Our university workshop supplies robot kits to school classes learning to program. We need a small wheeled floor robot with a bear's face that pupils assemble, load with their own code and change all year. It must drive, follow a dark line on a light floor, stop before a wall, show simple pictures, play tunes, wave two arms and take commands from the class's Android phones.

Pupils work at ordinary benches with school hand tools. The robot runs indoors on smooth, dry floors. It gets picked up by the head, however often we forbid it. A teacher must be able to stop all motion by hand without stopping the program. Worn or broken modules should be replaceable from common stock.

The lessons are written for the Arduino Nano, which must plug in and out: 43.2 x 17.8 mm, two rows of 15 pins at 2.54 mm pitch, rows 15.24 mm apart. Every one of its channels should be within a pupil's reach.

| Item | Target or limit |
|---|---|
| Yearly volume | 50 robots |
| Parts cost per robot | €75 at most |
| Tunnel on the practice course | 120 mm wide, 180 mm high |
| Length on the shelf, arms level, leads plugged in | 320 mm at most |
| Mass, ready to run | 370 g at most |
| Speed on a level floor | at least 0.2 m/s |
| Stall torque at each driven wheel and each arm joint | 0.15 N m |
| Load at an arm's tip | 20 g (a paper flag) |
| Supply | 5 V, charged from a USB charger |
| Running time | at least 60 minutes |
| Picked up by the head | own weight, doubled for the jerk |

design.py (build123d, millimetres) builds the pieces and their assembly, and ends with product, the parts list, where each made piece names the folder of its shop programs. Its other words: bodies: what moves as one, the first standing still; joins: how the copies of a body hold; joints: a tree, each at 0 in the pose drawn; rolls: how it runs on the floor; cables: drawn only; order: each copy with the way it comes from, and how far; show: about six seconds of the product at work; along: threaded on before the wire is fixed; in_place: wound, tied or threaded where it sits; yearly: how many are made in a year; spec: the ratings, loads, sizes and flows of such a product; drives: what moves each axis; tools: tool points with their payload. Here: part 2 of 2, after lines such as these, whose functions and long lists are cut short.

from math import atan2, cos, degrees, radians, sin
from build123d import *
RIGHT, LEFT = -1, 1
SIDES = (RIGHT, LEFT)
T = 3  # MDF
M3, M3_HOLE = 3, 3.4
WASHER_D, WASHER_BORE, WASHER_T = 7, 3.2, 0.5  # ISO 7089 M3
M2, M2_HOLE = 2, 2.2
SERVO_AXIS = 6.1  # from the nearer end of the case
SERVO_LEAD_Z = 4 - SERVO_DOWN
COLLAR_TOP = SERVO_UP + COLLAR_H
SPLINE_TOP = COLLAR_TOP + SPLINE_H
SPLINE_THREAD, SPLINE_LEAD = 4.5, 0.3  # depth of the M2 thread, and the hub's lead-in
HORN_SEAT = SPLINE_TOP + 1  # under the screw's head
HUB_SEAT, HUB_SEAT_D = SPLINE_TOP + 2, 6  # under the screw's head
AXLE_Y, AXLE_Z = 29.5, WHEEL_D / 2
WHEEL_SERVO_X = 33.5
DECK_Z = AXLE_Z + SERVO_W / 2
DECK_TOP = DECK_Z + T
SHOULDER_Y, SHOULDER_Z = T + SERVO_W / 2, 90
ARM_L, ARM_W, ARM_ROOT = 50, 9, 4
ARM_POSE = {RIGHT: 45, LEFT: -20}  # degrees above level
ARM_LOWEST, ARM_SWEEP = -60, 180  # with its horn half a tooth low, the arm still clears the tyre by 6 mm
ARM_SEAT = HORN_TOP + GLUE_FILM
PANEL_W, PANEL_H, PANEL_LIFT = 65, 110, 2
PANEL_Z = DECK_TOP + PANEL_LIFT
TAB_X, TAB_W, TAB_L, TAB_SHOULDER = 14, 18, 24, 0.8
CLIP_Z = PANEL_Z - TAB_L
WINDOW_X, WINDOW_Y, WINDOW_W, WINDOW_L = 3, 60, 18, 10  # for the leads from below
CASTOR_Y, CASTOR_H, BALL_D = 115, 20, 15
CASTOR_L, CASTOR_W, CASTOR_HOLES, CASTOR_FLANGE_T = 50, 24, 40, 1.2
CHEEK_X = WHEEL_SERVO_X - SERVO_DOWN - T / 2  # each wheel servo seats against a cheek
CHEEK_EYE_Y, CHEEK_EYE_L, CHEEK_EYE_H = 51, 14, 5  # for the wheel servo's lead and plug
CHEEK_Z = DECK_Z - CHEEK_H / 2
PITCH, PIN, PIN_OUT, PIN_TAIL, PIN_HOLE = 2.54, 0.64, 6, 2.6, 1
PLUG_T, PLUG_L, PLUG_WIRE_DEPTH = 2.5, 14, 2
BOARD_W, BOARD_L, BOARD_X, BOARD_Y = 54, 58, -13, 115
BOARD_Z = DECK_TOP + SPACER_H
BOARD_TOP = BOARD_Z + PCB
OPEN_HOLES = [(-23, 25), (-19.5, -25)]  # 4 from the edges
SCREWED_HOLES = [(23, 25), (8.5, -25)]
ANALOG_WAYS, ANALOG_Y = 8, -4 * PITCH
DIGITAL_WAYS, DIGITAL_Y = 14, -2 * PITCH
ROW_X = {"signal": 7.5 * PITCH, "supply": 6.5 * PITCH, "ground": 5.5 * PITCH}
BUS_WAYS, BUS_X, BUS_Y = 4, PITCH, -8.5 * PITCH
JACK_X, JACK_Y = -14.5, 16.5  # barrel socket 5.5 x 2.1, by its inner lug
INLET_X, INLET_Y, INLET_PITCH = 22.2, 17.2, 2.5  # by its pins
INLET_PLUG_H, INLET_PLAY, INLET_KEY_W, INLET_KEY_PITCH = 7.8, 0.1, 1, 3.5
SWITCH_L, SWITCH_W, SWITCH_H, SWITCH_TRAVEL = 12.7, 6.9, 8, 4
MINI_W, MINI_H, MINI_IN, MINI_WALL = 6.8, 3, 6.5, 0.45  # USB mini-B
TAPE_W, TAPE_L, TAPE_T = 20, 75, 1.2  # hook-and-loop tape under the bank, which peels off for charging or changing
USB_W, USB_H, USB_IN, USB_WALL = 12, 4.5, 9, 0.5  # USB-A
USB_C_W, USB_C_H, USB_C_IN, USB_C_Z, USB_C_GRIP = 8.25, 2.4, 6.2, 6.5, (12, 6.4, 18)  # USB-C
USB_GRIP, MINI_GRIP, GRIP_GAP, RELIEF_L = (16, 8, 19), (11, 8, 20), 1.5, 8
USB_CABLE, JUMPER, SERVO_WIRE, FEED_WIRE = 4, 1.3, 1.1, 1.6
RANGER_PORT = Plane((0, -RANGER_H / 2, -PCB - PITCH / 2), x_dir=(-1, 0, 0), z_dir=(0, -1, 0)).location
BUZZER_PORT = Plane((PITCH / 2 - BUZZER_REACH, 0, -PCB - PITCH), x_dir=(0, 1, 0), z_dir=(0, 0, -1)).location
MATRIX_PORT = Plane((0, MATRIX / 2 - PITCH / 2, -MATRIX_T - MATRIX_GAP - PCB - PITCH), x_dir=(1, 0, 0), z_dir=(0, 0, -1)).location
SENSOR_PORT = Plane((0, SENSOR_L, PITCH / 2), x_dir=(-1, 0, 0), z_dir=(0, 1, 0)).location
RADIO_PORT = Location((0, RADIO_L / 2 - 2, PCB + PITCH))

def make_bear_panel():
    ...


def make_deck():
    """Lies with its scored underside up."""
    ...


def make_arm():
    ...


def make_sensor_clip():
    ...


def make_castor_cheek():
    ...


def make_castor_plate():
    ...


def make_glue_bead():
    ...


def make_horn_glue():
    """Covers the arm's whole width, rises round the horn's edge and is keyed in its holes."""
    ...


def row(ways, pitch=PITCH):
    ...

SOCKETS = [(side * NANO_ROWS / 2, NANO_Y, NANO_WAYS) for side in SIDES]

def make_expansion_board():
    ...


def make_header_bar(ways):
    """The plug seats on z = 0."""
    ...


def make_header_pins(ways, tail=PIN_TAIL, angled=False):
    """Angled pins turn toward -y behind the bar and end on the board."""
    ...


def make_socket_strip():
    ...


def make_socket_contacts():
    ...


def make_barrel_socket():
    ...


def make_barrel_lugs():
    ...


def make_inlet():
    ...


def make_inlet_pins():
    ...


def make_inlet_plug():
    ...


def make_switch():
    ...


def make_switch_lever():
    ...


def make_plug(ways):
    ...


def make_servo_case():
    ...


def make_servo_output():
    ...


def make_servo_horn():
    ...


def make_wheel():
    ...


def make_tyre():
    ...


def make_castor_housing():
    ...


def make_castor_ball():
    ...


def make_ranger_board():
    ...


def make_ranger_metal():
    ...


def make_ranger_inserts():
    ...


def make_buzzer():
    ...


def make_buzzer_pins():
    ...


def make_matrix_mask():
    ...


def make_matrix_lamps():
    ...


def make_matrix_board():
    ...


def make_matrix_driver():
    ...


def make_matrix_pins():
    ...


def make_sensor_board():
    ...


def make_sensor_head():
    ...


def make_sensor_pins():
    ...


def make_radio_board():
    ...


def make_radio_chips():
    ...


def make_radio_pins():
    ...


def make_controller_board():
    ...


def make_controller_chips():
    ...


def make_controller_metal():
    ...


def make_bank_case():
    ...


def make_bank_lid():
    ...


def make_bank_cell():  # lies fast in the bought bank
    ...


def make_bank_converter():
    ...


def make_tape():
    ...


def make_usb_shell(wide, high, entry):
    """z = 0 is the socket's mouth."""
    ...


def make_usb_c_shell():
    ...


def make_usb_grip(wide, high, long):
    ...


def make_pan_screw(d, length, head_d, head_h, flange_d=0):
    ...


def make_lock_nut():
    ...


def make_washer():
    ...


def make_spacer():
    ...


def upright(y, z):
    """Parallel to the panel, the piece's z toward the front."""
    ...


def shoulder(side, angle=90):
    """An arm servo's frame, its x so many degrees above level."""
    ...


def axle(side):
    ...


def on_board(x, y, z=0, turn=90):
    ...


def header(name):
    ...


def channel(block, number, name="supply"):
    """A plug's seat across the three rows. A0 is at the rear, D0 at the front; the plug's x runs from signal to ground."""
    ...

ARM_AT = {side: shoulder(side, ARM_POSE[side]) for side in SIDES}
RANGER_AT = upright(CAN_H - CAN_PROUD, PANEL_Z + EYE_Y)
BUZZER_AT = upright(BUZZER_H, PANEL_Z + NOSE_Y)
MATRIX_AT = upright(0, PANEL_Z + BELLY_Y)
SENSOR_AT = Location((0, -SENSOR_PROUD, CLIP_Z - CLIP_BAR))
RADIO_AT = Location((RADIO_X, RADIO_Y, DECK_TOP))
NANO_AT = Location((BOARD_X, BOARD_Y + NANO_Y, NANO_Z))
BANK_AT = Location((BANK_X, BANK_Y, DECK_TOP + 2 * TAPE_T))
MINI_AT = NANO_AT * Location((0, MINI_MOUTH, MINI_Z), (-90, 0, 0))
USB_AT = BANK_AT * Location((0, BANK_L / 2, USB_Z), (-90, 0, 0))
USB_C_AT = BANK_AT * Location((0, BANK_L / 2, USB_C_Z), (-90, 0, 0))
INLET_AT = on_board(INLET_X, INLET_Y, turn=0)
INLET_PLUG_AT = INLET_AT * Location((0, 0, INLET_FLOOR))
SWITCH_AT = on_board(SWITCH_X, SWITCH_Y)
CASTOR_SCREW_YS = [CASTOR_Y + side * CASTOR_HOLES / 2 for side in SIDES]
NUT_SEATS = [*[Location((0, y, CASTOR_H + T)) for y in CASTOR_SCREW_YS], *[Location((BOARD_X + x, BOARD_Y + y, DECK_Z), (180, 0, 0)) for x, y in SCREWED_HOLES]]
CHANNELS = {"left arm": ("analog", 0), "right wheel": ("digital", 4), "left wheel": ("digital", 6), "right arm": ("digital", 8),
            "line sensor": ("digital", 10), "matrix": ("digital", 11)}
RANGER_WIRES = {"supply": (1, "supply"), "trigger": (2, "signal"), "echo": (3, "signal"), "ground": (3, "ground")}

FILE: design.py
PLUGS = {  # what it serves: ways, seat, and the pins that it sits on
    **{f"ranger {use}": (1, channel("analog", number, name), [f"Analog pins-{list(ROW_X).index(name) + 1}"]) for use, (number, name) in RANGER_WIRES.items()},
    "buzzer signal": (1, channel("analog", 4, "signal"), ["Analog pins-1"]),
    "buzzer ground": (1, channel("analog", 4, "ground"), ["Analog pins-3"]),
    "buzzer supply": (1, header("tap"), ["Tap pin-1"]),
    "matrix select": (1, channel("digital", 12, "signal"), ["Digital pins-1"]),
    "matrix clock": (1, channel("digital", 13, "signal"), ["Digital pins-1"]),
    **{use: (3, channel(block, number), [f"{block.title()} pins-{k}" for k in (1, 2, 3)]) for use, (block, number) in CHANNELS.items()},
    "at buzzer": (3, BUZZER_AT * BUZZER_PORT, ["Buzzer pins-1"]),
    "radio": (4, header("serial"), ["Bus pins-2"]),
    "at radio": (4, RADIO_AT * RADIO_PORT, ["Radio pins-1"]),
    "at ranger": (4, RANGER_AT * RANGER_PORT, ["Ranger cans-1"]),
    "at line sensor": (4, SENSOR_AT * SENSOR_PORT, ["Line sensor pins-1"]),
    "at matrix": (5, MATRIX_AT * MATRIX_PORT, ["Matrix pins-1"]),
}
PLUG_NAMES = {1: "Single plug", 3: "Three-way plug", 4: "Four-way plug", 5: "Five-way plug"}


def plugs_of(ways):
    return [use for use, plug in PLUGS.items() if plug[0] == ways]


def plug_copy(use):
    ways = PLUGS[use][0]
    return f"{PLUG_NAMES[ways]}-{plugs_of(ways).index(use) + 1}"


# ---------------------------------------------------------------- leads

WIRE_COLOURS = {"brown": "#6b3a22", "red": "#d0281e", "orange": "#f58a28", "yellow": "#f2d23c", "green": "#12957a",
                "blue": "#1668c0", "purple": "#9a6ad0", "grey": "#9a9aa0", "white": "#f0f0f0", "black": "#18181a", "usb": "#1479ad"}
SERVO_COLOURS = ["orange", "red", "brown"]  # signal, supply, ground
STRAIGHT = 5  # a wire leaves its plug straight for this far


def terminal(seat, x, z):
    """A wire's end in a seat's frame, and the way that the wire leaves it."""
    plane = Plane(seat)
    return plane.from_local_coords((x, 0, z)), plane.z_dir


def wire_ends(use, *numbers):
    ways, seat, _ = PLUGS[use]
    return [terminal(seat, row(ways)[n], PLUG_L - PLUG_WIRE_DEPTH) for n in numbers or range(ways)]


def servo_terminals(frame):
    outlet = frame * Plane((SERVO_AXIS, 0, SERVO_LEAD_Z), x_dir=(0, 1, 0), z_dir=(1, 0, 0)).location
    return [terminal(outlet, k * SERVO_WIRE, -1.5) for k in (-1, 0, 1)]


def ribbon(d, colours, starts, way, ends, crossed=()):
    """Wires side by side along the points of way, twisting evenly from the row of the first plug to that of the last.
    crossed: two neighbours that change places halfway, one over the other."""
    first, last = ([p + out * STRAIGHT for p, out in side] for side in (starts, ends))
    line = [sum(first, Vector()) / len(first), *map(Vector, way), sum(last, Vector()) / len(last)]
    ahead = [((b - a).normalized() + (c - b).normalized()).normalized() for a, b, c in zip(line, line[1:], line[2:])]
    across, rows = first[-1] - first[0] if len(colours) > 1 else Vector(1, 0, 0), []
    for t in [*ahead, -ends[0][1]]:
        across = (across - t * across.dot(t)).normalized()
        rows.append(across)
    goal = last[-1] - last[0]
    twist = degrees(atan2(-ends[0][1].dot(across.cross(goal)), across.dot(goal)))
    rows = [a.rotate(Axis((0, 0, 0), t), twist * (i + 1) / (len(way) + 1)) for i, (a, t) in enumerate(zip(rows, ahead))]
    wires, half, middle = [], len(way) // 2, (len(colours) - 1) / 2
    for k, (colour, (p, leaves)) in enumerate(zip(colours, starts)):
        n = sum(crossed) - k if k in crossed else k
        lanes = [(k, 0)] * half + [((k + n) / 2, 0.75 * (n - k))] + [(n, 0)] * half
        along = [(m + (a * (lane - middle) + t.cross(a) * lift) * d, t) for m, a, t, (lane, lift) in zip(line[1:], rows, ahead, lanes)]
        q, enters = ends[n]
        points = [(p, leaves), (first[k], leaves), *along, (last[n], -enters), (q, -enters)]
        wires.append({"d": d, "finish": f"{WIRE_COLOURS[colour]} plastic",
                      "through": [["chassis", [round(v, 2) for v in at], [round(v, 3) for v in t]] for at, t in points]})
    return wires


def through_cheek(side):
    return [(side * (CHEEK_X + 4.5), CHEEK_EYE_Y - 5.5, CHEEK_Z), (side * CHEEK_X, CHEEK_EYE_Y, CHEEK_Z)]


def through_window(x):
    return [(WINDOW_X + x, WINDOW_Y, DECK_Z - 3), (WINDOW_X + x, WINDOW_Y + 1, DECK_TOP + 6)]


cables = [
    *ribbon(SERVO_WIRE, SERVO_COLOURS, wire_ends("left arm"), [(-30, 106, 93), (-30, 87, 116), (-26, 66, 131), (-15, 46, 135), (2, 32, 130), (16, 19, 116)], servo_terminals(shoulder(LEFT))),
    *ribbon(SERVO_WIRE, SERVO_COLOURS, wire_ends("right arm"), [(1, 108, 76), (-17, 84, 82), (-33, 66, 84), (-39, 54, 80), (-35, 43, 76), (-27, 33, 83), (-23, 25, 101), (-21, 16, 107)], servo_terminals(shoulder(RIGHT))),
    *ribbon(SERVO_WIRE, SERVO_COLOURS, servo_terminals(axle(RIGHT)), [*through_cheek(RIGHT), (-7, 57, 28), *through_window(-5.5), (-2, 68, 63), (3, 84, 76), (4, 98, 75)], wire_ends("right wheel")),
    *ribbon(SERVO_WIRE, SERVO_COLOURS, servo_terminals(axle(LEFT)), [*through_cheek(LEFT), (11, 56, 28.5), *through_window(5.5), (10, 67, 68), (10, 85, 83), (7, 103, 79)], wire_ends("left wheel")),
    *ribbon(JUMPER, ["grey", "black", "red"], wire_ends("at line sensor", 1, 2, 3), [(2, 56, 19), *through_window(0), (3, 66, 76), (3.5, 88, 97), (3.5, 112, 86)], wire_ends("line sensor"), crossed=(1, 2)),
    *ribbon(JUMPER, ["blue", "green", "yellow", "orange"], [end for use in RANGER_WIRES for end in wire_ends(f"ranger {use}")],
            [(-28, 101, 83), (-26, 85, 104), (-23, 63, 123), (-24, 43, 129), (-26, 31, 122), (-23, 28, 109), (-14, 24, 100), (-4, 17, 101)], wire_ends("at ranger", 3, 2, 1, 0)),
    *ribbon(JUMPER, ["purple"], wire_ends("buzzer signal"), [(-32, 91, 79), (-32, 72, 98), (-28, 54, 107), (-17, 41, 114)], wire_ends("at buzzer", 0)),
    *ribbon(JUMPER, ["white"], wire_ends("buzzer supply"), [(-37, 126, 72), (-37, 97, 91), (-35, 71, 104), (-28, 54, 110), (-17, 41, 117)], wire_ends("at buzzer", 1)),
    *ribbon(JUMPER, ["black"], wire_ends("buzzer ground"), [(-29, 91, 79), (-30, 73, 100), (-27, 55, 112), (-17, 41, 119)], wire_ends("at buzzer", 2)),
    *ribbon(JUMPER, ["green", "yellow", "orange", "red"], wire_ends("at radio"), [(-22, 62, 73), (-23, 50, 87), (-22, 48, 99), (-17, 58, 102), (-13, 68, 87), (-11, 84, 73)], wire_ends("radio")),
    *ribbon(JUMPER, ["black", "white", "grey", "purple", "blue"], [*wire_ends("matrix", 2, 1, 0), *wire_ends("matrix select"), *wire_ends("matrix clock")],
            [(5, 131, 75), (3, 150, 85), (1, 161, 98), (1, 156, 114), (1, 135, 126), (2, 104, 133), (6, 70, 124), (6, 50, 100), (2, 41, 82)], wire_ends("at matrix"), crossed=(0, 1)),
    *ribbon(USB_CABLE, ["usb"], [terminal(MINI_AT, 0, GRIP_GAP + MINI_GRIP[2] + RELIEF_L)],
            [(-14, 194, 66), (-15, 200, 88), (-13, 212, 111), (-3, 233, 115), (10, 240, 97), (19, 224, 76), (26, 200, 59)], [terminal(USB_AT, 0, GRIP_GAP + USB_GRIP[2] + RELIEF_L)]),
    *ribbon(FEED_WIRE, ["black", "red"], [terminal(USB_C_AT, x, GRIP_GAP + USB_C_GRIP[2] + RELIEF_L) for x in row(2, FEED_WIRE)],
            [(35, 184, 49), (43, 179, 58), (39, 161, 71), (26, 144, 76), (14, 134, 71)], [terminal(INLET_PLUG_AT, x, INLET_PLUG_H - PLUG_WIRE_DEPTH) for x in row(2, INLET_PITCH)]),
]


if __name__ == "__main__":
    arm, cheek, bead, horn_glue = make_arm(), make_castor_cheek(), make_glue_bead(), make_horn_glue()
    case, output, horn, wheel, tyre = make_servo_case(), make_servo_output(), make_servo_horn(), make_wheel(), make_tyre()
    analog_bar, digital_bar, bus_bar = (make_header_bar(n) for n in (ANALOG_WAYS, DIGITAL_WAYS, BUS_WAYS))
    analog_pins, digital_pins, bus_pins = (make_header_pins(n) for n in (ANALOG_WAYS, DIGITAL_WAYS, BUS_WAYS))
    strip, contacts, tape = make_socket_strip(), make_socket_contacts(), make_tape()
    spacer, washer, nut = make_spacer(), make_washer(), make_lock_nut()
    plug = {ways: make_plug(ways) for ways in PLUG_NAMES}
    horn_screw, wheel_screw = make_pan_screw(M2, 5, 4, 1.6), make_pan_screw(M2, 6, 3.6, 1.6, flange_d=5.5)
    castor_screw, board_screw = make_pan_screw(M3, 10, 5.6, 2.4), make_pan_screw(M3, 12, 5.6, 2.4)
    assembly = Compound(children=[
        Location((0, 0, DECK_TOP), (0, 180, 0)) * make_deck(),  # Deck-1
        upright(T, PANEL_Z) * make_bear_panel(),  # Bear panel-1
        *[Location((side * TAB_X, y, DECK_TOP), turn) * bead for y, turn in ((0, 0), (T, 180)) for side in SIDES],  # Glue bead
        upright(T, CLIP_Z) * make_sensor_clip(),  # Sensor clip-1
        *[ARM_AT[side] * Location((ARM_ROOT, 0, ARM_SEAT)) * arm for side in SIDES],  # Arm
        *[shoulder(side) * case for side in SIDES],  # Arm servo
        *[ARM_AT[side] * output for side in SIDES],  # Arm servo output
        *[ARM_AT[side] * horn for side in SIDES],  # Horn
        *[ARM_AT[side] * horn_glue for side in SIDES],  # Horn glue
        *[ARM_AT[side] * Location((0, 0, HORN_SEAT)) * horn_screw for side in SIDES],  # Horn screw
        *[axle(side) * case for side in SIDES],  # Wheel servo
        *[axle(side) * output for side in SIDES],  # Wheel servo output
        *[axle(side) * wheel for side in SIDES],  # Wheel
        *[axle(side) * tyre for side in SIDES],  # Tyre
        *[axle(side) * Location((0, 0, HUB_SEAT)) * wheel_screw for side in SIDES],  # Wheel screw
        *[Plane.YZ.location * Location((0, CHEEK_Z, side * CHEEK_X - T / 2)) * cheek for side in SIDES],  # Castor cheek
        Location((0, CASTOR_Y, CASTOR_H)) * make_castor_plate(),  # Castor plate-1
        Location((0, CASTOR_Y, 0)) * make_castor_housing(),  # Castor housing-1
        Location((0, CASTOR_Y, BALL_D / 2)) * make_castor_ball(),  # Castor ball-1
        *[Location((0, y, CASTOR_H - CASTOR_FLANGE_T), (180, 0, 0)) * castor_screw for y in CASTOR_SCREW_YS],  # Castor screw
        Location((BOARD_X, BOARD_Y, BOARD_Z)) * make_expansion_board(),  # Expansion board-1
        *[on_board(x, y, DECK_TOP - BOARD_TOP) * spacer for x, y in SCREWED_HOLES + OPEN_HOLES],  # Board spacer
        *[on_board(x, y) * board_screw for x, y in SCREWED_HOLES],  # Board screw
        *[seat * washer for seat in NUT_SEATS],  # Washer
        *[seat * Location((0, 0, WASHER_T)) * nut for seat in NUT_SEATS],  # Lock nut
        header("analog signal") * analog_bar,  # Analog signal bar-1
        header("analog supply") * analog_bar,  # Analog supply bar-1
        header("analog ground") * analog_bar,  # Analog ground bar-1
        *[header(f"analog {name}") * analog_pins for name in ROW_X],  # Analog pins
        header("digital signal") * digital_bar,  # Digital signal bar-1
        header("digital supply") * digital_bar,  # Digital supply bar-1
        header("digital ground") * digital_bar,  # Digital ground bar-1
        *[header(f"digital {name}") * digital_pins for name in ROW_X],  # Digital pins
        *[header(name) * bus_bar for name in ("i2c", "serial")],  # Bus bar
        *[header(name) * bus_pins for name in ("i2c", "serial")],  # Bus pins
        header("tap") * make_header_bar(1),  # Tap bar-1
        header("tap") * make_header_pins(1),  # Tap pin-1
        *[on_board(x, y) * strip for x, y, _ in SOCKETS],  # Socket strip
        *[on_board(x, y) * contacts for x, y, _ in SOCKETS],  # Socket contacts
        on_board(JACK_X, JACK_Y, turn=0) * make_barrel_socket(),  # Barrel socket-1
        on_board(JACK_X, JACK_Y, turn=0) * make_barrel_lugs(),  # Barrel socket lugs-1
        INLET_AT * make_inlet(),  # Servo inlet-1
        INLET_AT * make_inlet_pins(),  # Servo inlet pins-1
        SWITCH_AT * make_switch(),  # Stop switch-1
        SWITCH_AT * make_switch_lever(),  # Stop switch lever-1
        NANO_AT * make_controller_board(),  # Controller-1
        NANO_AT * make_controller_chips(),  # Controller chips-1
        NANO_AT * make_controller_metal(),  # Controller pins-1
        RANGER_AT * make_ranger_board(),  # Ranger-1
        RANGER_AT * make_ranger_metal(),  # Ranger cans-1
        RANGER_AT * make_ranger_inserts(),  # Ranger transducers-1
        BUZZER_AT * make_buzzer(),  # Buzzer-1
        BUZZER_AT * make_buzzer_pins(),  # Buzzer pins-1
        MATRIX_AT * make_matrix_mask(),  # Matrix mask-1
        MATRIX_AT * make_matrix_lamps(),  # Matrix LEDs-1
        MATRIX_AT * make_matrix_board(),  # Matrix board-1
        MATRIX_AT * make_matrix_driver(),  # Matrix driver-1
        MATRIX_AT * make_matrix_pins(),  # Matrix pins-1
        SENSOR_AT * make_sensor_board(),  # Line sensor-1
        SENSOR_AT * make_sensor_head(),  # Line sensor head-1
        SENSOR_AT * make_sensor_pins(),  # Line sensor pins-1
        RADIO_AT * make_radio_board(),  # Radio-1
        RADIO_AT * make_radio_chips(),  # Radio chips-1
        RADIO_AT * make_radio_pins(),  # Radio pins-1
        BANK_AT * Location((0, 0, -TAPE_T)) * tape,  # Hook tape-1
        BANK_AT * tape,  # Loop tape-1
        BANK_AT * make_bank_case(),  # Power bank-1
        BANK_AT * make_bank_lid(),  # Power bank lid-1
        BANK_AT * make_bank_cell(),  # Power bank cell-1
        BANK_AT * make_bank_converter(),  # Power bank converter-1
        USB_AT * make_usb_shell(USB_W, USB_H, USB_IN),  # USB-A shell-1
        USB_AT * make_usb_grip(*USB_GRIP),  # USB-A plug-1
        MINI_AT * make_usb_shell(MINI_W, MINI_H, MINI_IN),  # Mini-B shell-1
        MINI_AT * make_usb_grip(*MINI_GRIP),  # Mini-B plug-1
        USB_C_AT * make_usb_c_shell(),  # USB-C shell-1
        USB_C_AT * make_usb_grip(*USB_C_GRIP),  # USB-C plug-1
        INLET_PLUG_AT * make_inlet_plug(),  # Keyed plug-1
        *[PLUGS[use][1] * plug[1] for use in plugs_of(1)],  # Single plug
        *[PLUGS[use][1] * plug[3] for use in plugs_of(3)],  # Three-way plug
        *[PLUGS[use][1] * plug[4] for use in plugs_of(4)],  # Four-way plug
        *[PLUGS[use][1] * plug[5] for use in plugs_of(5)],  # Five-way plug
    ])


# ---------------------------------------------------------------- product

def unit(name, parts):
    """The pieces of one bought unit, from their material, finish and grams."""
    return {piece: {"bought": name, "material": material, "finish": finish, "grams": grams} for piece, (material, finish, grams) in parts.items()}


def both(*pieces):
    return [f"{piece}-{k}" for piece in pieces for k in (1, 2)]


def one(*pieces):
    return [f"{piece}-1" for piece in pieces]


def put(copies, way, travel):
    return {"put": copies, "from": list(way), "travel": travel}


BLACK, WHITE, BLUE_BOARD, SERVO_BLUE, USB_BLUE = "black plastic", "white plastic", "#1b4f7c plastic", "#1238a8 plastic", "#1479ad plastic"
UP, DOWN, BACK = (0, 0, 1), (0, 0, -1), (0, 1, 0)
HANDS = [("right", RIGHT, 1), ("left", LEFT, 2)]
OUTPUT_THREAD = [{"male": False, "d": M2, "pitch": 0.4, "from": [0, 0, SPLINE_TOP], "to": [0, 0, SPLINE_TOP - SPLINE_THREAD]}]
SERVO_STALL = 0.17  # N m at 4.8 V
MILLIAMPS = {"servo": 700, "matrix": 300, "radio": 40, "buzzer": 30, "line sensor": 20, "ranger": 15}  # the most that each takes
BANK_MILLIAMPS = 3400  # from both outlets together
SERVO_SPEED = {"wheel": 81 * 6, "shoulder": 500}  # degrees a second without load; the wheels run at 81 rpm

pieces = {
    **{name: {"folder": name.lower().replace(" ", "_"), "material": "MDF", "finish": "MDF"} for name in ("Deck", "Bear panel", "Sensor clip", "Arm", "Castor cheek", "Castor plate")},
    "Expansion board": {"folder": "expansion_board", "material": "FR4", "finish": "#c0281e plastic"},
    **unit("hot-melt glue, EVA resin", {"Glue bead": ("EVA resin", "#b9a08a plastic", 0.1)}),
    **unit("clear hot-melt glue, EVA resin", {"Horn glue": ("EVA resin", "#d8cec2 plastic", 0.1)}),
    **unit("hobby servo micro 9 g, plastic gears, stalls at 0.17 N m and 0.7 A at 4.8 V", {"Arm servo": ("PC", SERVO_BLUE, 8.6), "Arm servo output": ("PA6", WHITE, 0.4)}),
    **unit("hobby servo micro 9 g, turns on and on, stalls at 0.17 N m and 0.7 A at 4.8 V", {"Wheel servo": ("PC", SERVO_BLUE, 8.6), "Wheel servo output": ("PA6", WHITE, 0.4)}),
    **unit("single nylon horn for a 21-tooth micro servo spline", {"Horn": ("PA6", WHITE, 0.3)}),  # an acetal one would not take the arm's glue
    **unit("robot wheel 60 x 8 with tyre, for a 21-tooth micro servo spline", {"Wheel": ("ABS", BLACK, 6), "Tyre": ("rubber", "#474e54 rubber", 6)}),
    **unit("ball castor 15, two-hole flange, 20 high, steel ball", {"Castor housing": ("zinc steel", "zinc steel", 22), "Castor ball": ("bearing steel", "chrome", 13.8)}),
    "Horn screw": {"bought": "ISO7045 M2x5"},
    "Wheel screw": {"bought": "washer-head screw M2 x 6, cross recess", "material": "steel", "finish": "nickel", "grams": 0.3,
                    "threads": [{"male": True, "d": M2, "pitch": 0.4, "from": [0, 0, 0], "to": [0, 0, -6]}]},
    "Castor screw": {"bought": "ISO7045 M3x10"},
    "Board screw": {"bought": "ISO7045 M3x12"},
    "Lock nut": {"bought": "ISO10511 M3"},
    "Washer": {"bought": "ISO7089 M3"},
    **unit("round spacer M3 x 2, bore 3.2, outside 6, nylon", {"Board spacer": ("PA6", BLACK, 0.05)}),
    **unit("coloured pin strip, 8 ways at 2.54 mm, 3 A", {"Analog signal bar": ("PBT", "#2f6fd0 plastic", 0.16), "Analog supply bar": ("PBT", "#d0402f plastic", 0.16),
                                                       "Analog ground bar": ("PBT", BLACK, 0.16), "Analog pins": ("brass", "nickel", 0.32)}),
    **unit("coloured pin strip, 14 ways at 2.54 mm, 3 A", {"Digital signal bar": ("PBT", "#2f6fd0 plastic", 0.28), "Digital supply bar": ("PBT", "#d0402f plastic", 0.28),
                                                        "Digital ground bar": ("PBT", BLACK, 0.28), "Digital pins": ("brass", "nickel", 0.56)}),
    **unit("white pin strip, 4 ways at 2.54 mm, 3 A", {"Bus bar": ("PBT", WHITE, 0.08), "Bus pins": ("brass", "nickel", 0.16)}),
    **unit("single header pin, 0.64 mm square, 3 A", {"Tap bar": ("PBT", BLACK, 0.02), "Tap pin": ("brass", "nickel", 0.04)}),
    **unit("socket strip, 15 ways at 2.54 mm, 8.5 mm high, 3 A", {"Socket strip": ("PBT", BLACK, 0.9), "Socket contacts": ("phosphor bronze", "gold", 0.2)}),
    **unit("barrel socket 5.5 x 2.1 with three lugs, 2.5 A", {"Barrel socket": ("PBT", BLACK, 1.1), "Barrel socket lugs": ("brass", "nickel", 0.2)}),
    **unit("keyed socket JST XH, 2 ways at 2.5 mm, upright, 3 A", {"Servo inlet": ("PA6", WHITE, 0.2), "Servo inlet pins": ("brass", "nickel", 0.06)}),
    **unit("slide switch SPDT, 12.7 x 6.9, 4 mm travel, lever 4", {"Stop switch": ("zinc steel", "zinc steel", 1.54), "Stop switch lever": ("POM", BLACK, 0.3)}),  # 3 A
    **unit("Arduino Nano V3 controller module, ATmega328P, 5 V 16 MHz", {"Controller": ("FR4", "#1c2f4f plastic", 2.6), "Controller chips": ("epoxy", BLACK, 1.6), "Controller pins": ("brass", "nickel", 2.8)}),
    **unit("HC-SR04 ultrasonic ranger module, 5 V 15 mA", {"Ranger": ("FR4", BLUE_BOARD, 2.8), "Ranger cans": ("aluminium", "aluminium", 3.5), "Ranger transducers": ("epoxy", "#1d2322 plastic", 2.2)}),
    **unit("buzzer module 12 mm, 5 V 30 mA", {"Buzzer": ("PBT", BLACK, 2.2), "Buzzer pins": ("brass", "nickel", 0.1)}),
    **unit("8 x 8 red LED matrix module with MAX7219, 5 V 0.3 A", {"Matrix mask": ("PBT", BLACK, 1.2), "Matrix LEDs": ("epoxy", WHITE, 7.5), "Matrix board": ("FR4", BLUE_BOARD, 3.1),
                                                                  "Matrix driver": ("epoxy", BLACK, 1.4), "Matrix pins": ("brass", "nickel", 0.2)}),
    **unit("TCRT5000 infrared line sensor module, 5 V 20 mA", {"Line sensor": ("FR4", BLUE_BOARD, 2), "Line sensor head": ("PC", BLACK, 0.8), "Line sensor pins": ("brass", "nickel", 0.2)}),
    **unit("HC-06 Bluetooth serial module, 5 V 40 mA", {"Radio": ("FR4", "#2a7f9e plastic", 2.6), "Radio chips": ("epoxy", BLACK, 0.5), "Radio pins": ("brass", "nickel", 0.3)}),
    **unit("USB power bank 5 V 3.4 A, two outlets of 3 A and 1 A, 2600 mAh lithium cell for 10 A with protection and thermistor", {
        "Power bank": ("ABS", BLACK, 13), "Power bank lid": ("ABS", "#9a9a9c plastic", 4), "Power bank cell": ("steel", "#3f8f6a plastic", 46), "Power bank converter": ("FR4", "nickel", 7)}),
    **unit("self-adhesive hook-and-loop tape, 20 wide", {"Hook tape": ("PA6", BLACK, 0.7), "Loop tape": ("PA6", BLACK, 0.7)}),
    **unit("USB-A plug of a blue 0.3 m USB lead, 2 A", {"USB-A shell": ("steel", "nickel", 1.3), "USB-A plug": ("PVC", USB_BLUE, 5.5)}),
    **unit("mini-B plug of a blue 0.3 m USB lead, 2 A", {"Mini-B shell": ("steel", "nickel", 0.6), "Mini-B plug": ("PVC", USB_BLUE, 3)}),
    **unit("USB-C plug with sink resistor, of a 0.15 m two-core power lead, 22 AWG, 3 A", {"USB-C shell": ("steel", "nickel", 0.3), "USB-C plug": ("PVC", BLACK, 2.2)}),
    **unit("keyed plug JST XH, 2 ways, of a 0.15 m two-core power lead, 22 AWG, 3 A", {"Keyed plug": ("PA6", WHITE, 0.25)}),
    **{name: {"bought": f"jumper plug 1x{ways}, 2.54 mm pitch, crimped on its lead, 3 A", "material": "PA6", "finish": BLACK, "grams": round(0.2 * ways, 1)} for ways, name in PLUG_NAMES.items()},
}
for name in ("Arm servo output", "Wheel servo output"):
    pieces[name]["threads"] = OUTPUT_THREAD

HEADER_STRIPS = [
    *[[f"{block} {name} bar-1", f"{block} pins-{k}"] for block in ("Analog", "Digital") for k, name in enumerate(ROW_X, 1)],
    *[[f"Bus bar-{k}", f"Bus pins-{k}"] for k in (1, 2)],
    ["Tap bar-1", "Tap pin-1"],
    *[[f"Socket strip-{k}", f"Socket contacts-{k}"] for k in (1, 2)],
]
BEADS = [f"Glue bead-{k}" for k in (1, 2, 3, 4)]
SOLDERED_UNITS = [one("Barrel socket", "Barrel socket lugs"), one("Servo inlet", "Servo inlet pins"), one("Stop switch lever", "Stop switch")]


def plug_in(use):
    seat = Plane(PLUGS[use][1])
    return put([plug_copy(use)], [round(v) for v in seat.z_dir], PIN_OUT + 1)


product = {
    "name": "Teaching robot",
    "yearly": 50,
    "pieces": pieces,
    "bodies": {
        "chassis": ["Deck-1"],
        **{f"{hand} wheel": [f"{piece}-{k}" for piece in ("Wheel servo output", "Wheel", "Tyre", "Wheel screw")] for hand, _, k in HANDS},
        **{f"{hand} arm": [f"{piece}-{k}" for piece in ("Arm servo output", "Horn", "Horn screw", "Horn glue", "Arm")] for hand, _, k in HANDS},
        "castor ball": ["Castor ball-1"],
        "switch lever": ["Stop switch lever-1"],
    },
    "joins": [
        *[["Deck-1", copy, "glue"] for copy in [*one("Bear panel", "Radio", "Hook tape"), *both("Wheel servo", "Castor cheek"), *BEADS, "Board spacer-3", "Board spacer-4"]],
        *[["Bear panel-1", copy, "glue"] for copy in [*one("Sensor clip", "Ranger cans", "Buzzer", "Matrix LEDs"), *both("Arm servo", "Castor cheek"), *BEADS]],
        *[["Castor plate-1", copy, "glue"] for copy in both("Castor cheek")],
        *[[f"Castor cheek-{k}", f"Wheel servo-{k}", "glue"] for k in (1, 2)],
        ["Sensor clip-1", "Line sensor-1", "glue"],
        ["Loop tape-1", "Power bank-1", "glue"],
        *[[f"Horn glue-{k}", f"{piece}-{k}", "glue"] for piece in ("Horn", "Arm") for k in (1, 2)],
        *[[bar, metal, "press"] for bar, metal in HEADER_STRIPS],
        *[["Expansion board-1", metal, "solder"] for _, metal in HEADER_STRIPS + SOLDERED_UNITS],
        *[["Controller pins-1", copy, "press"] for copy in [*both("Socket strip"), "Mini-B shell-1"]],
        *[["Power bank converter-1", copy, "press"] for copy in one("USB-A shell", "USB-C shell")],
        ["Servo inlet pins-1", "Keyed plug-1", "press"],
        ["Power bank-1", "Power bank lid-1", "weld"],  # the bank is sold shut
        *[[plug_copy(use), metal, "press"] for use in PLUGS for metal in PLUGS[use][2]],
    ],
    "joints": [
        *[{"name": f"{hand} wheel", "type": "hinge", "on": "chassis", "moves": f"{hand} wheel", "at": [side * (WHEEL_SERVO_X + COLLAR_TOP), AXLE_Y, AXLE_Z], "axis": [1, 0, 0]} for hand, side, _ in HANDS],
        *[{"name": f"{hand} shoulder", "type": "hinge", "on": "chassis", "moves": f"{hand} arm", "at": [side * (PANEL_W / 2 + COLLAR_TOP), SHOULDER_Y, SHOULDER_Z], "axis": [-1, 0, 0],
           "range": [ARM_LOWEST - ARM_POSE[side], ARM_LOWEST + ARM_SWEEP - ARM_POSE[side]]} for hand, side, _ in HANDS],
        {"name": "castor", "type": "hinge", "on": "chassis", "moves": "castor ball", "at": [0, CASTOR_Y, BALL_D / 2], "axis": [1, 0, 0]},  # the ball rolls every way
        {"name": "stop switch", "type": "slide", "on": "chassis", "moves": "switch lever", "at": list(SWITCH_AT.position), "axis": [0, 1, 0], "range": [0, SWITCH_TRAVEL]},
    ],
    "drives": [
        {"joint": f"{hand} {joint}", "by": [f"{servo}-{k}", f"{servo} output-{k}"], "rated": round(SERVO_STALL / 3, 3), "peak": SERVO_STALL, "speed": SERVO_SPEED[joint], "brake": False}
        for joint, servo in (("wheel", "Wheel servo"), ("shoulder", "Arm servo")) for hand, _, k in HANDS
    ],
    "tools": [{"on": f"Arm-{k}", "at": list((ARM_AT[side] * Location((ARM_ROOT + ARM_L, 0, ARM_SEAT + T / 2))).position), "payload_kg": 0.02} for _, side, k in HANDS],  # the arms only gesture
    "rolls": {"along": [0, -1, 0], "wheels": [["right wheel", "Tyre-1"], ["left wheel", "Tyre-2"], ["castor", "Castor ball-1"]]},
    # Two rails with a common ground, from one power bank of 5 V and 3.4 A; together they take 3.23 A at most.
    # Servo rail: USB-C outlet -> two-core lead -> keyed inlet -> stop switch -> supply pins of D0 to D9 and A0, 220 uF. All bear 3 A, and the outlet shuts off above it.
    #   Four servos take 0.5 A running, with 4.9 V at their plugs, and 2.8 A when all start or are held at once, with 4.7 V.
    # Logic rail: USB-A outlet (1 A) -> blue lead -> controller's USB socket, 1 A diode and 5 V pin -> resettable fuse (holds 0.5 A, trips by 1 A) -> all other supply pins.
    #   Matrix 0.3, radio 0.04, buzzer 0.03, line sensor 0.02, controller 0.02 and ranger 0.015 make 0.43 A at 4.6 V, which a computer's port also gives.
    # Barrel socket, not in use: a 7.5 V adapter -> diode against reversal -> the controller's regulator (0.7 W at most) -> the logic rail alone.
    # Each servo has its driver inside (the arms' also a potentiometer) and one three-core lead: right wheel D4, left wheel D6, right arm D8, left arm A0.
    # The modules' pins in order: ranger, from the robot's right, supply, trigger A2, echo A3, ground; buzzer signal A4, supply, ground;
    # line sensor analog (open), digital D10, ground, supply; matrix supply, ground, data D11, select D12, clock D13;
    # radio receive D5 (divided to 3.3 V), transmit D3, ground, supply. D0 and D1 stay free for loading programs.
    # The stop switch cuts all four drives and leaves the controller running; there is no brake. All servo cases stand still, so no lead crosses a joint.
    "cables": cables,
    "order": [
        {"put": ["Deck-1"]},
        {"group": "board", "steps": [{"put": ["Expansion board-1"]}, *[put(copies, UP, 15) for copies in HEADER_STRIPS + SOLDERED_UNITS]]},
        put([f"Board spacer-{k}" for k in (1, 2, 3, 4)], UP, 10),
        put(["@board"], UP, 20),
        put(both("Board screw"), UP, 25),
        put(["Washer-3", "Washer-4"], DOWN, 10),
        put(["Lock nut-3", "Lock nut-4"], DOWN, 10),
        {"group": "castor stand", "steps": [
            {"put": ["Castor plate-1"]},
            put(one("Castor housing", "Castor ball"), DOWN, 10),
            put(both("Castor screw"), DOWN, 25),
            put(both("Washer"), UP, 10),
            put(both("Lock nut"), UP, 10),
            put(both("Castor cheek"), UP, 10)]},
        put(["@castor stand"], DOWN, 20),
        *[put([f"Wheel servo-{k}", f"Wheel servo output-{k}"], DOWN, 15) for k in (1, 2)],
        {"group": "bear", "steps": [  # face down on the bench, which stops matrix and buzzer flush; then on a 1.5 mm card, for the ranger
            {"put": ["Bear panel-1"]},
            put(one("Matrix mask", "Matrix LEDs", "Matrix board", "Matrix driver", "Matrix pins"), BACK, 20),
            put(one("Buzzer", "Buzzer pins"), BACK, 20),
            put(one("Ranger", "Ranger cans", "Ranger transducers"), BACK, 25),
            *[put([f"Arm servo-{k}", f"Arm servo output-{k}"], BACK, 20) for k in (1, 2)]]},
        put(["@bear"], UP, 30),
        {"put": BEADS, "in_place": "poured"},
        put(["Sensor clip-1"], DOWN, 10),
        put(one("Line sensor", "Line sensor head", "Line sensor pins"), BACK, 10),
        put(one("Radio", "Radio chips", "Radio pins"), UP, 20),
        put(one("Hook tape", "Loop tape"), UP, 30),
        put(one("Power bank", "Power bank lid", "Power bank cell", "Power bank converter"), UP, 30),
        put(one("Controller", "Controller chips", "Controller pins"), UP, 15),
        *[put(copies, (side, 0, 0), 15) for _, side, k in HANDS for copies in ([f"Wheel-{k}", f"Tyre-{k}"], [f"Wheel screw-{k}"])],
        *[plug_in(use) for use in PLUGS],
        put(["Keyed plug-1"], UP, 10),
        *[put(one(f"{kind} shell", f"{kind} plug"), BACK, 15) for kind in ("USB-C", "Mini-B", "USB-A")],
        # With power on, the arm servos hold their centre; each horn goes on the tooth nearest to 30 degrees above level.
        *[put([f"{piece}-{k}"], (side, 0, 0), 12) for _, side, k in HANDS for piece in ("Horn", "Horn screw")],
        {"put": both("Horn glue"), "in_place": "poured"},
        *[put([f"Arm-{k}"], (side, 0, 0), 12) for _, side, k in HANDS],
    ],
    "show": [
        {"light": True, "seconds": 0.4},
        {"move": {"roll": 150, "right shoulder": -100, "left shoulder": 110}, "seconds": 1.6},
        {"move": {"right shoulder": 55, "left shoulder": -35}, "seconds": 1},
        {"move": {"right shoulder": -60, "left shoulder": 120}, "seconds": 1},
        {"move": {"roll": 0, "right shoulder": 0, "left shoulder": 0}, "seconds": 2},
    ],
    "spec": {
        "grams": 330,
        "volts": 5,
        "size": [102, None, 161],
        "loads": [{"joint": f"{hand} {joint}", "newton_metres": SERVO_STALL} for joint in SERVO_SPEED for hand, _, _ in HANDS],
    },
}
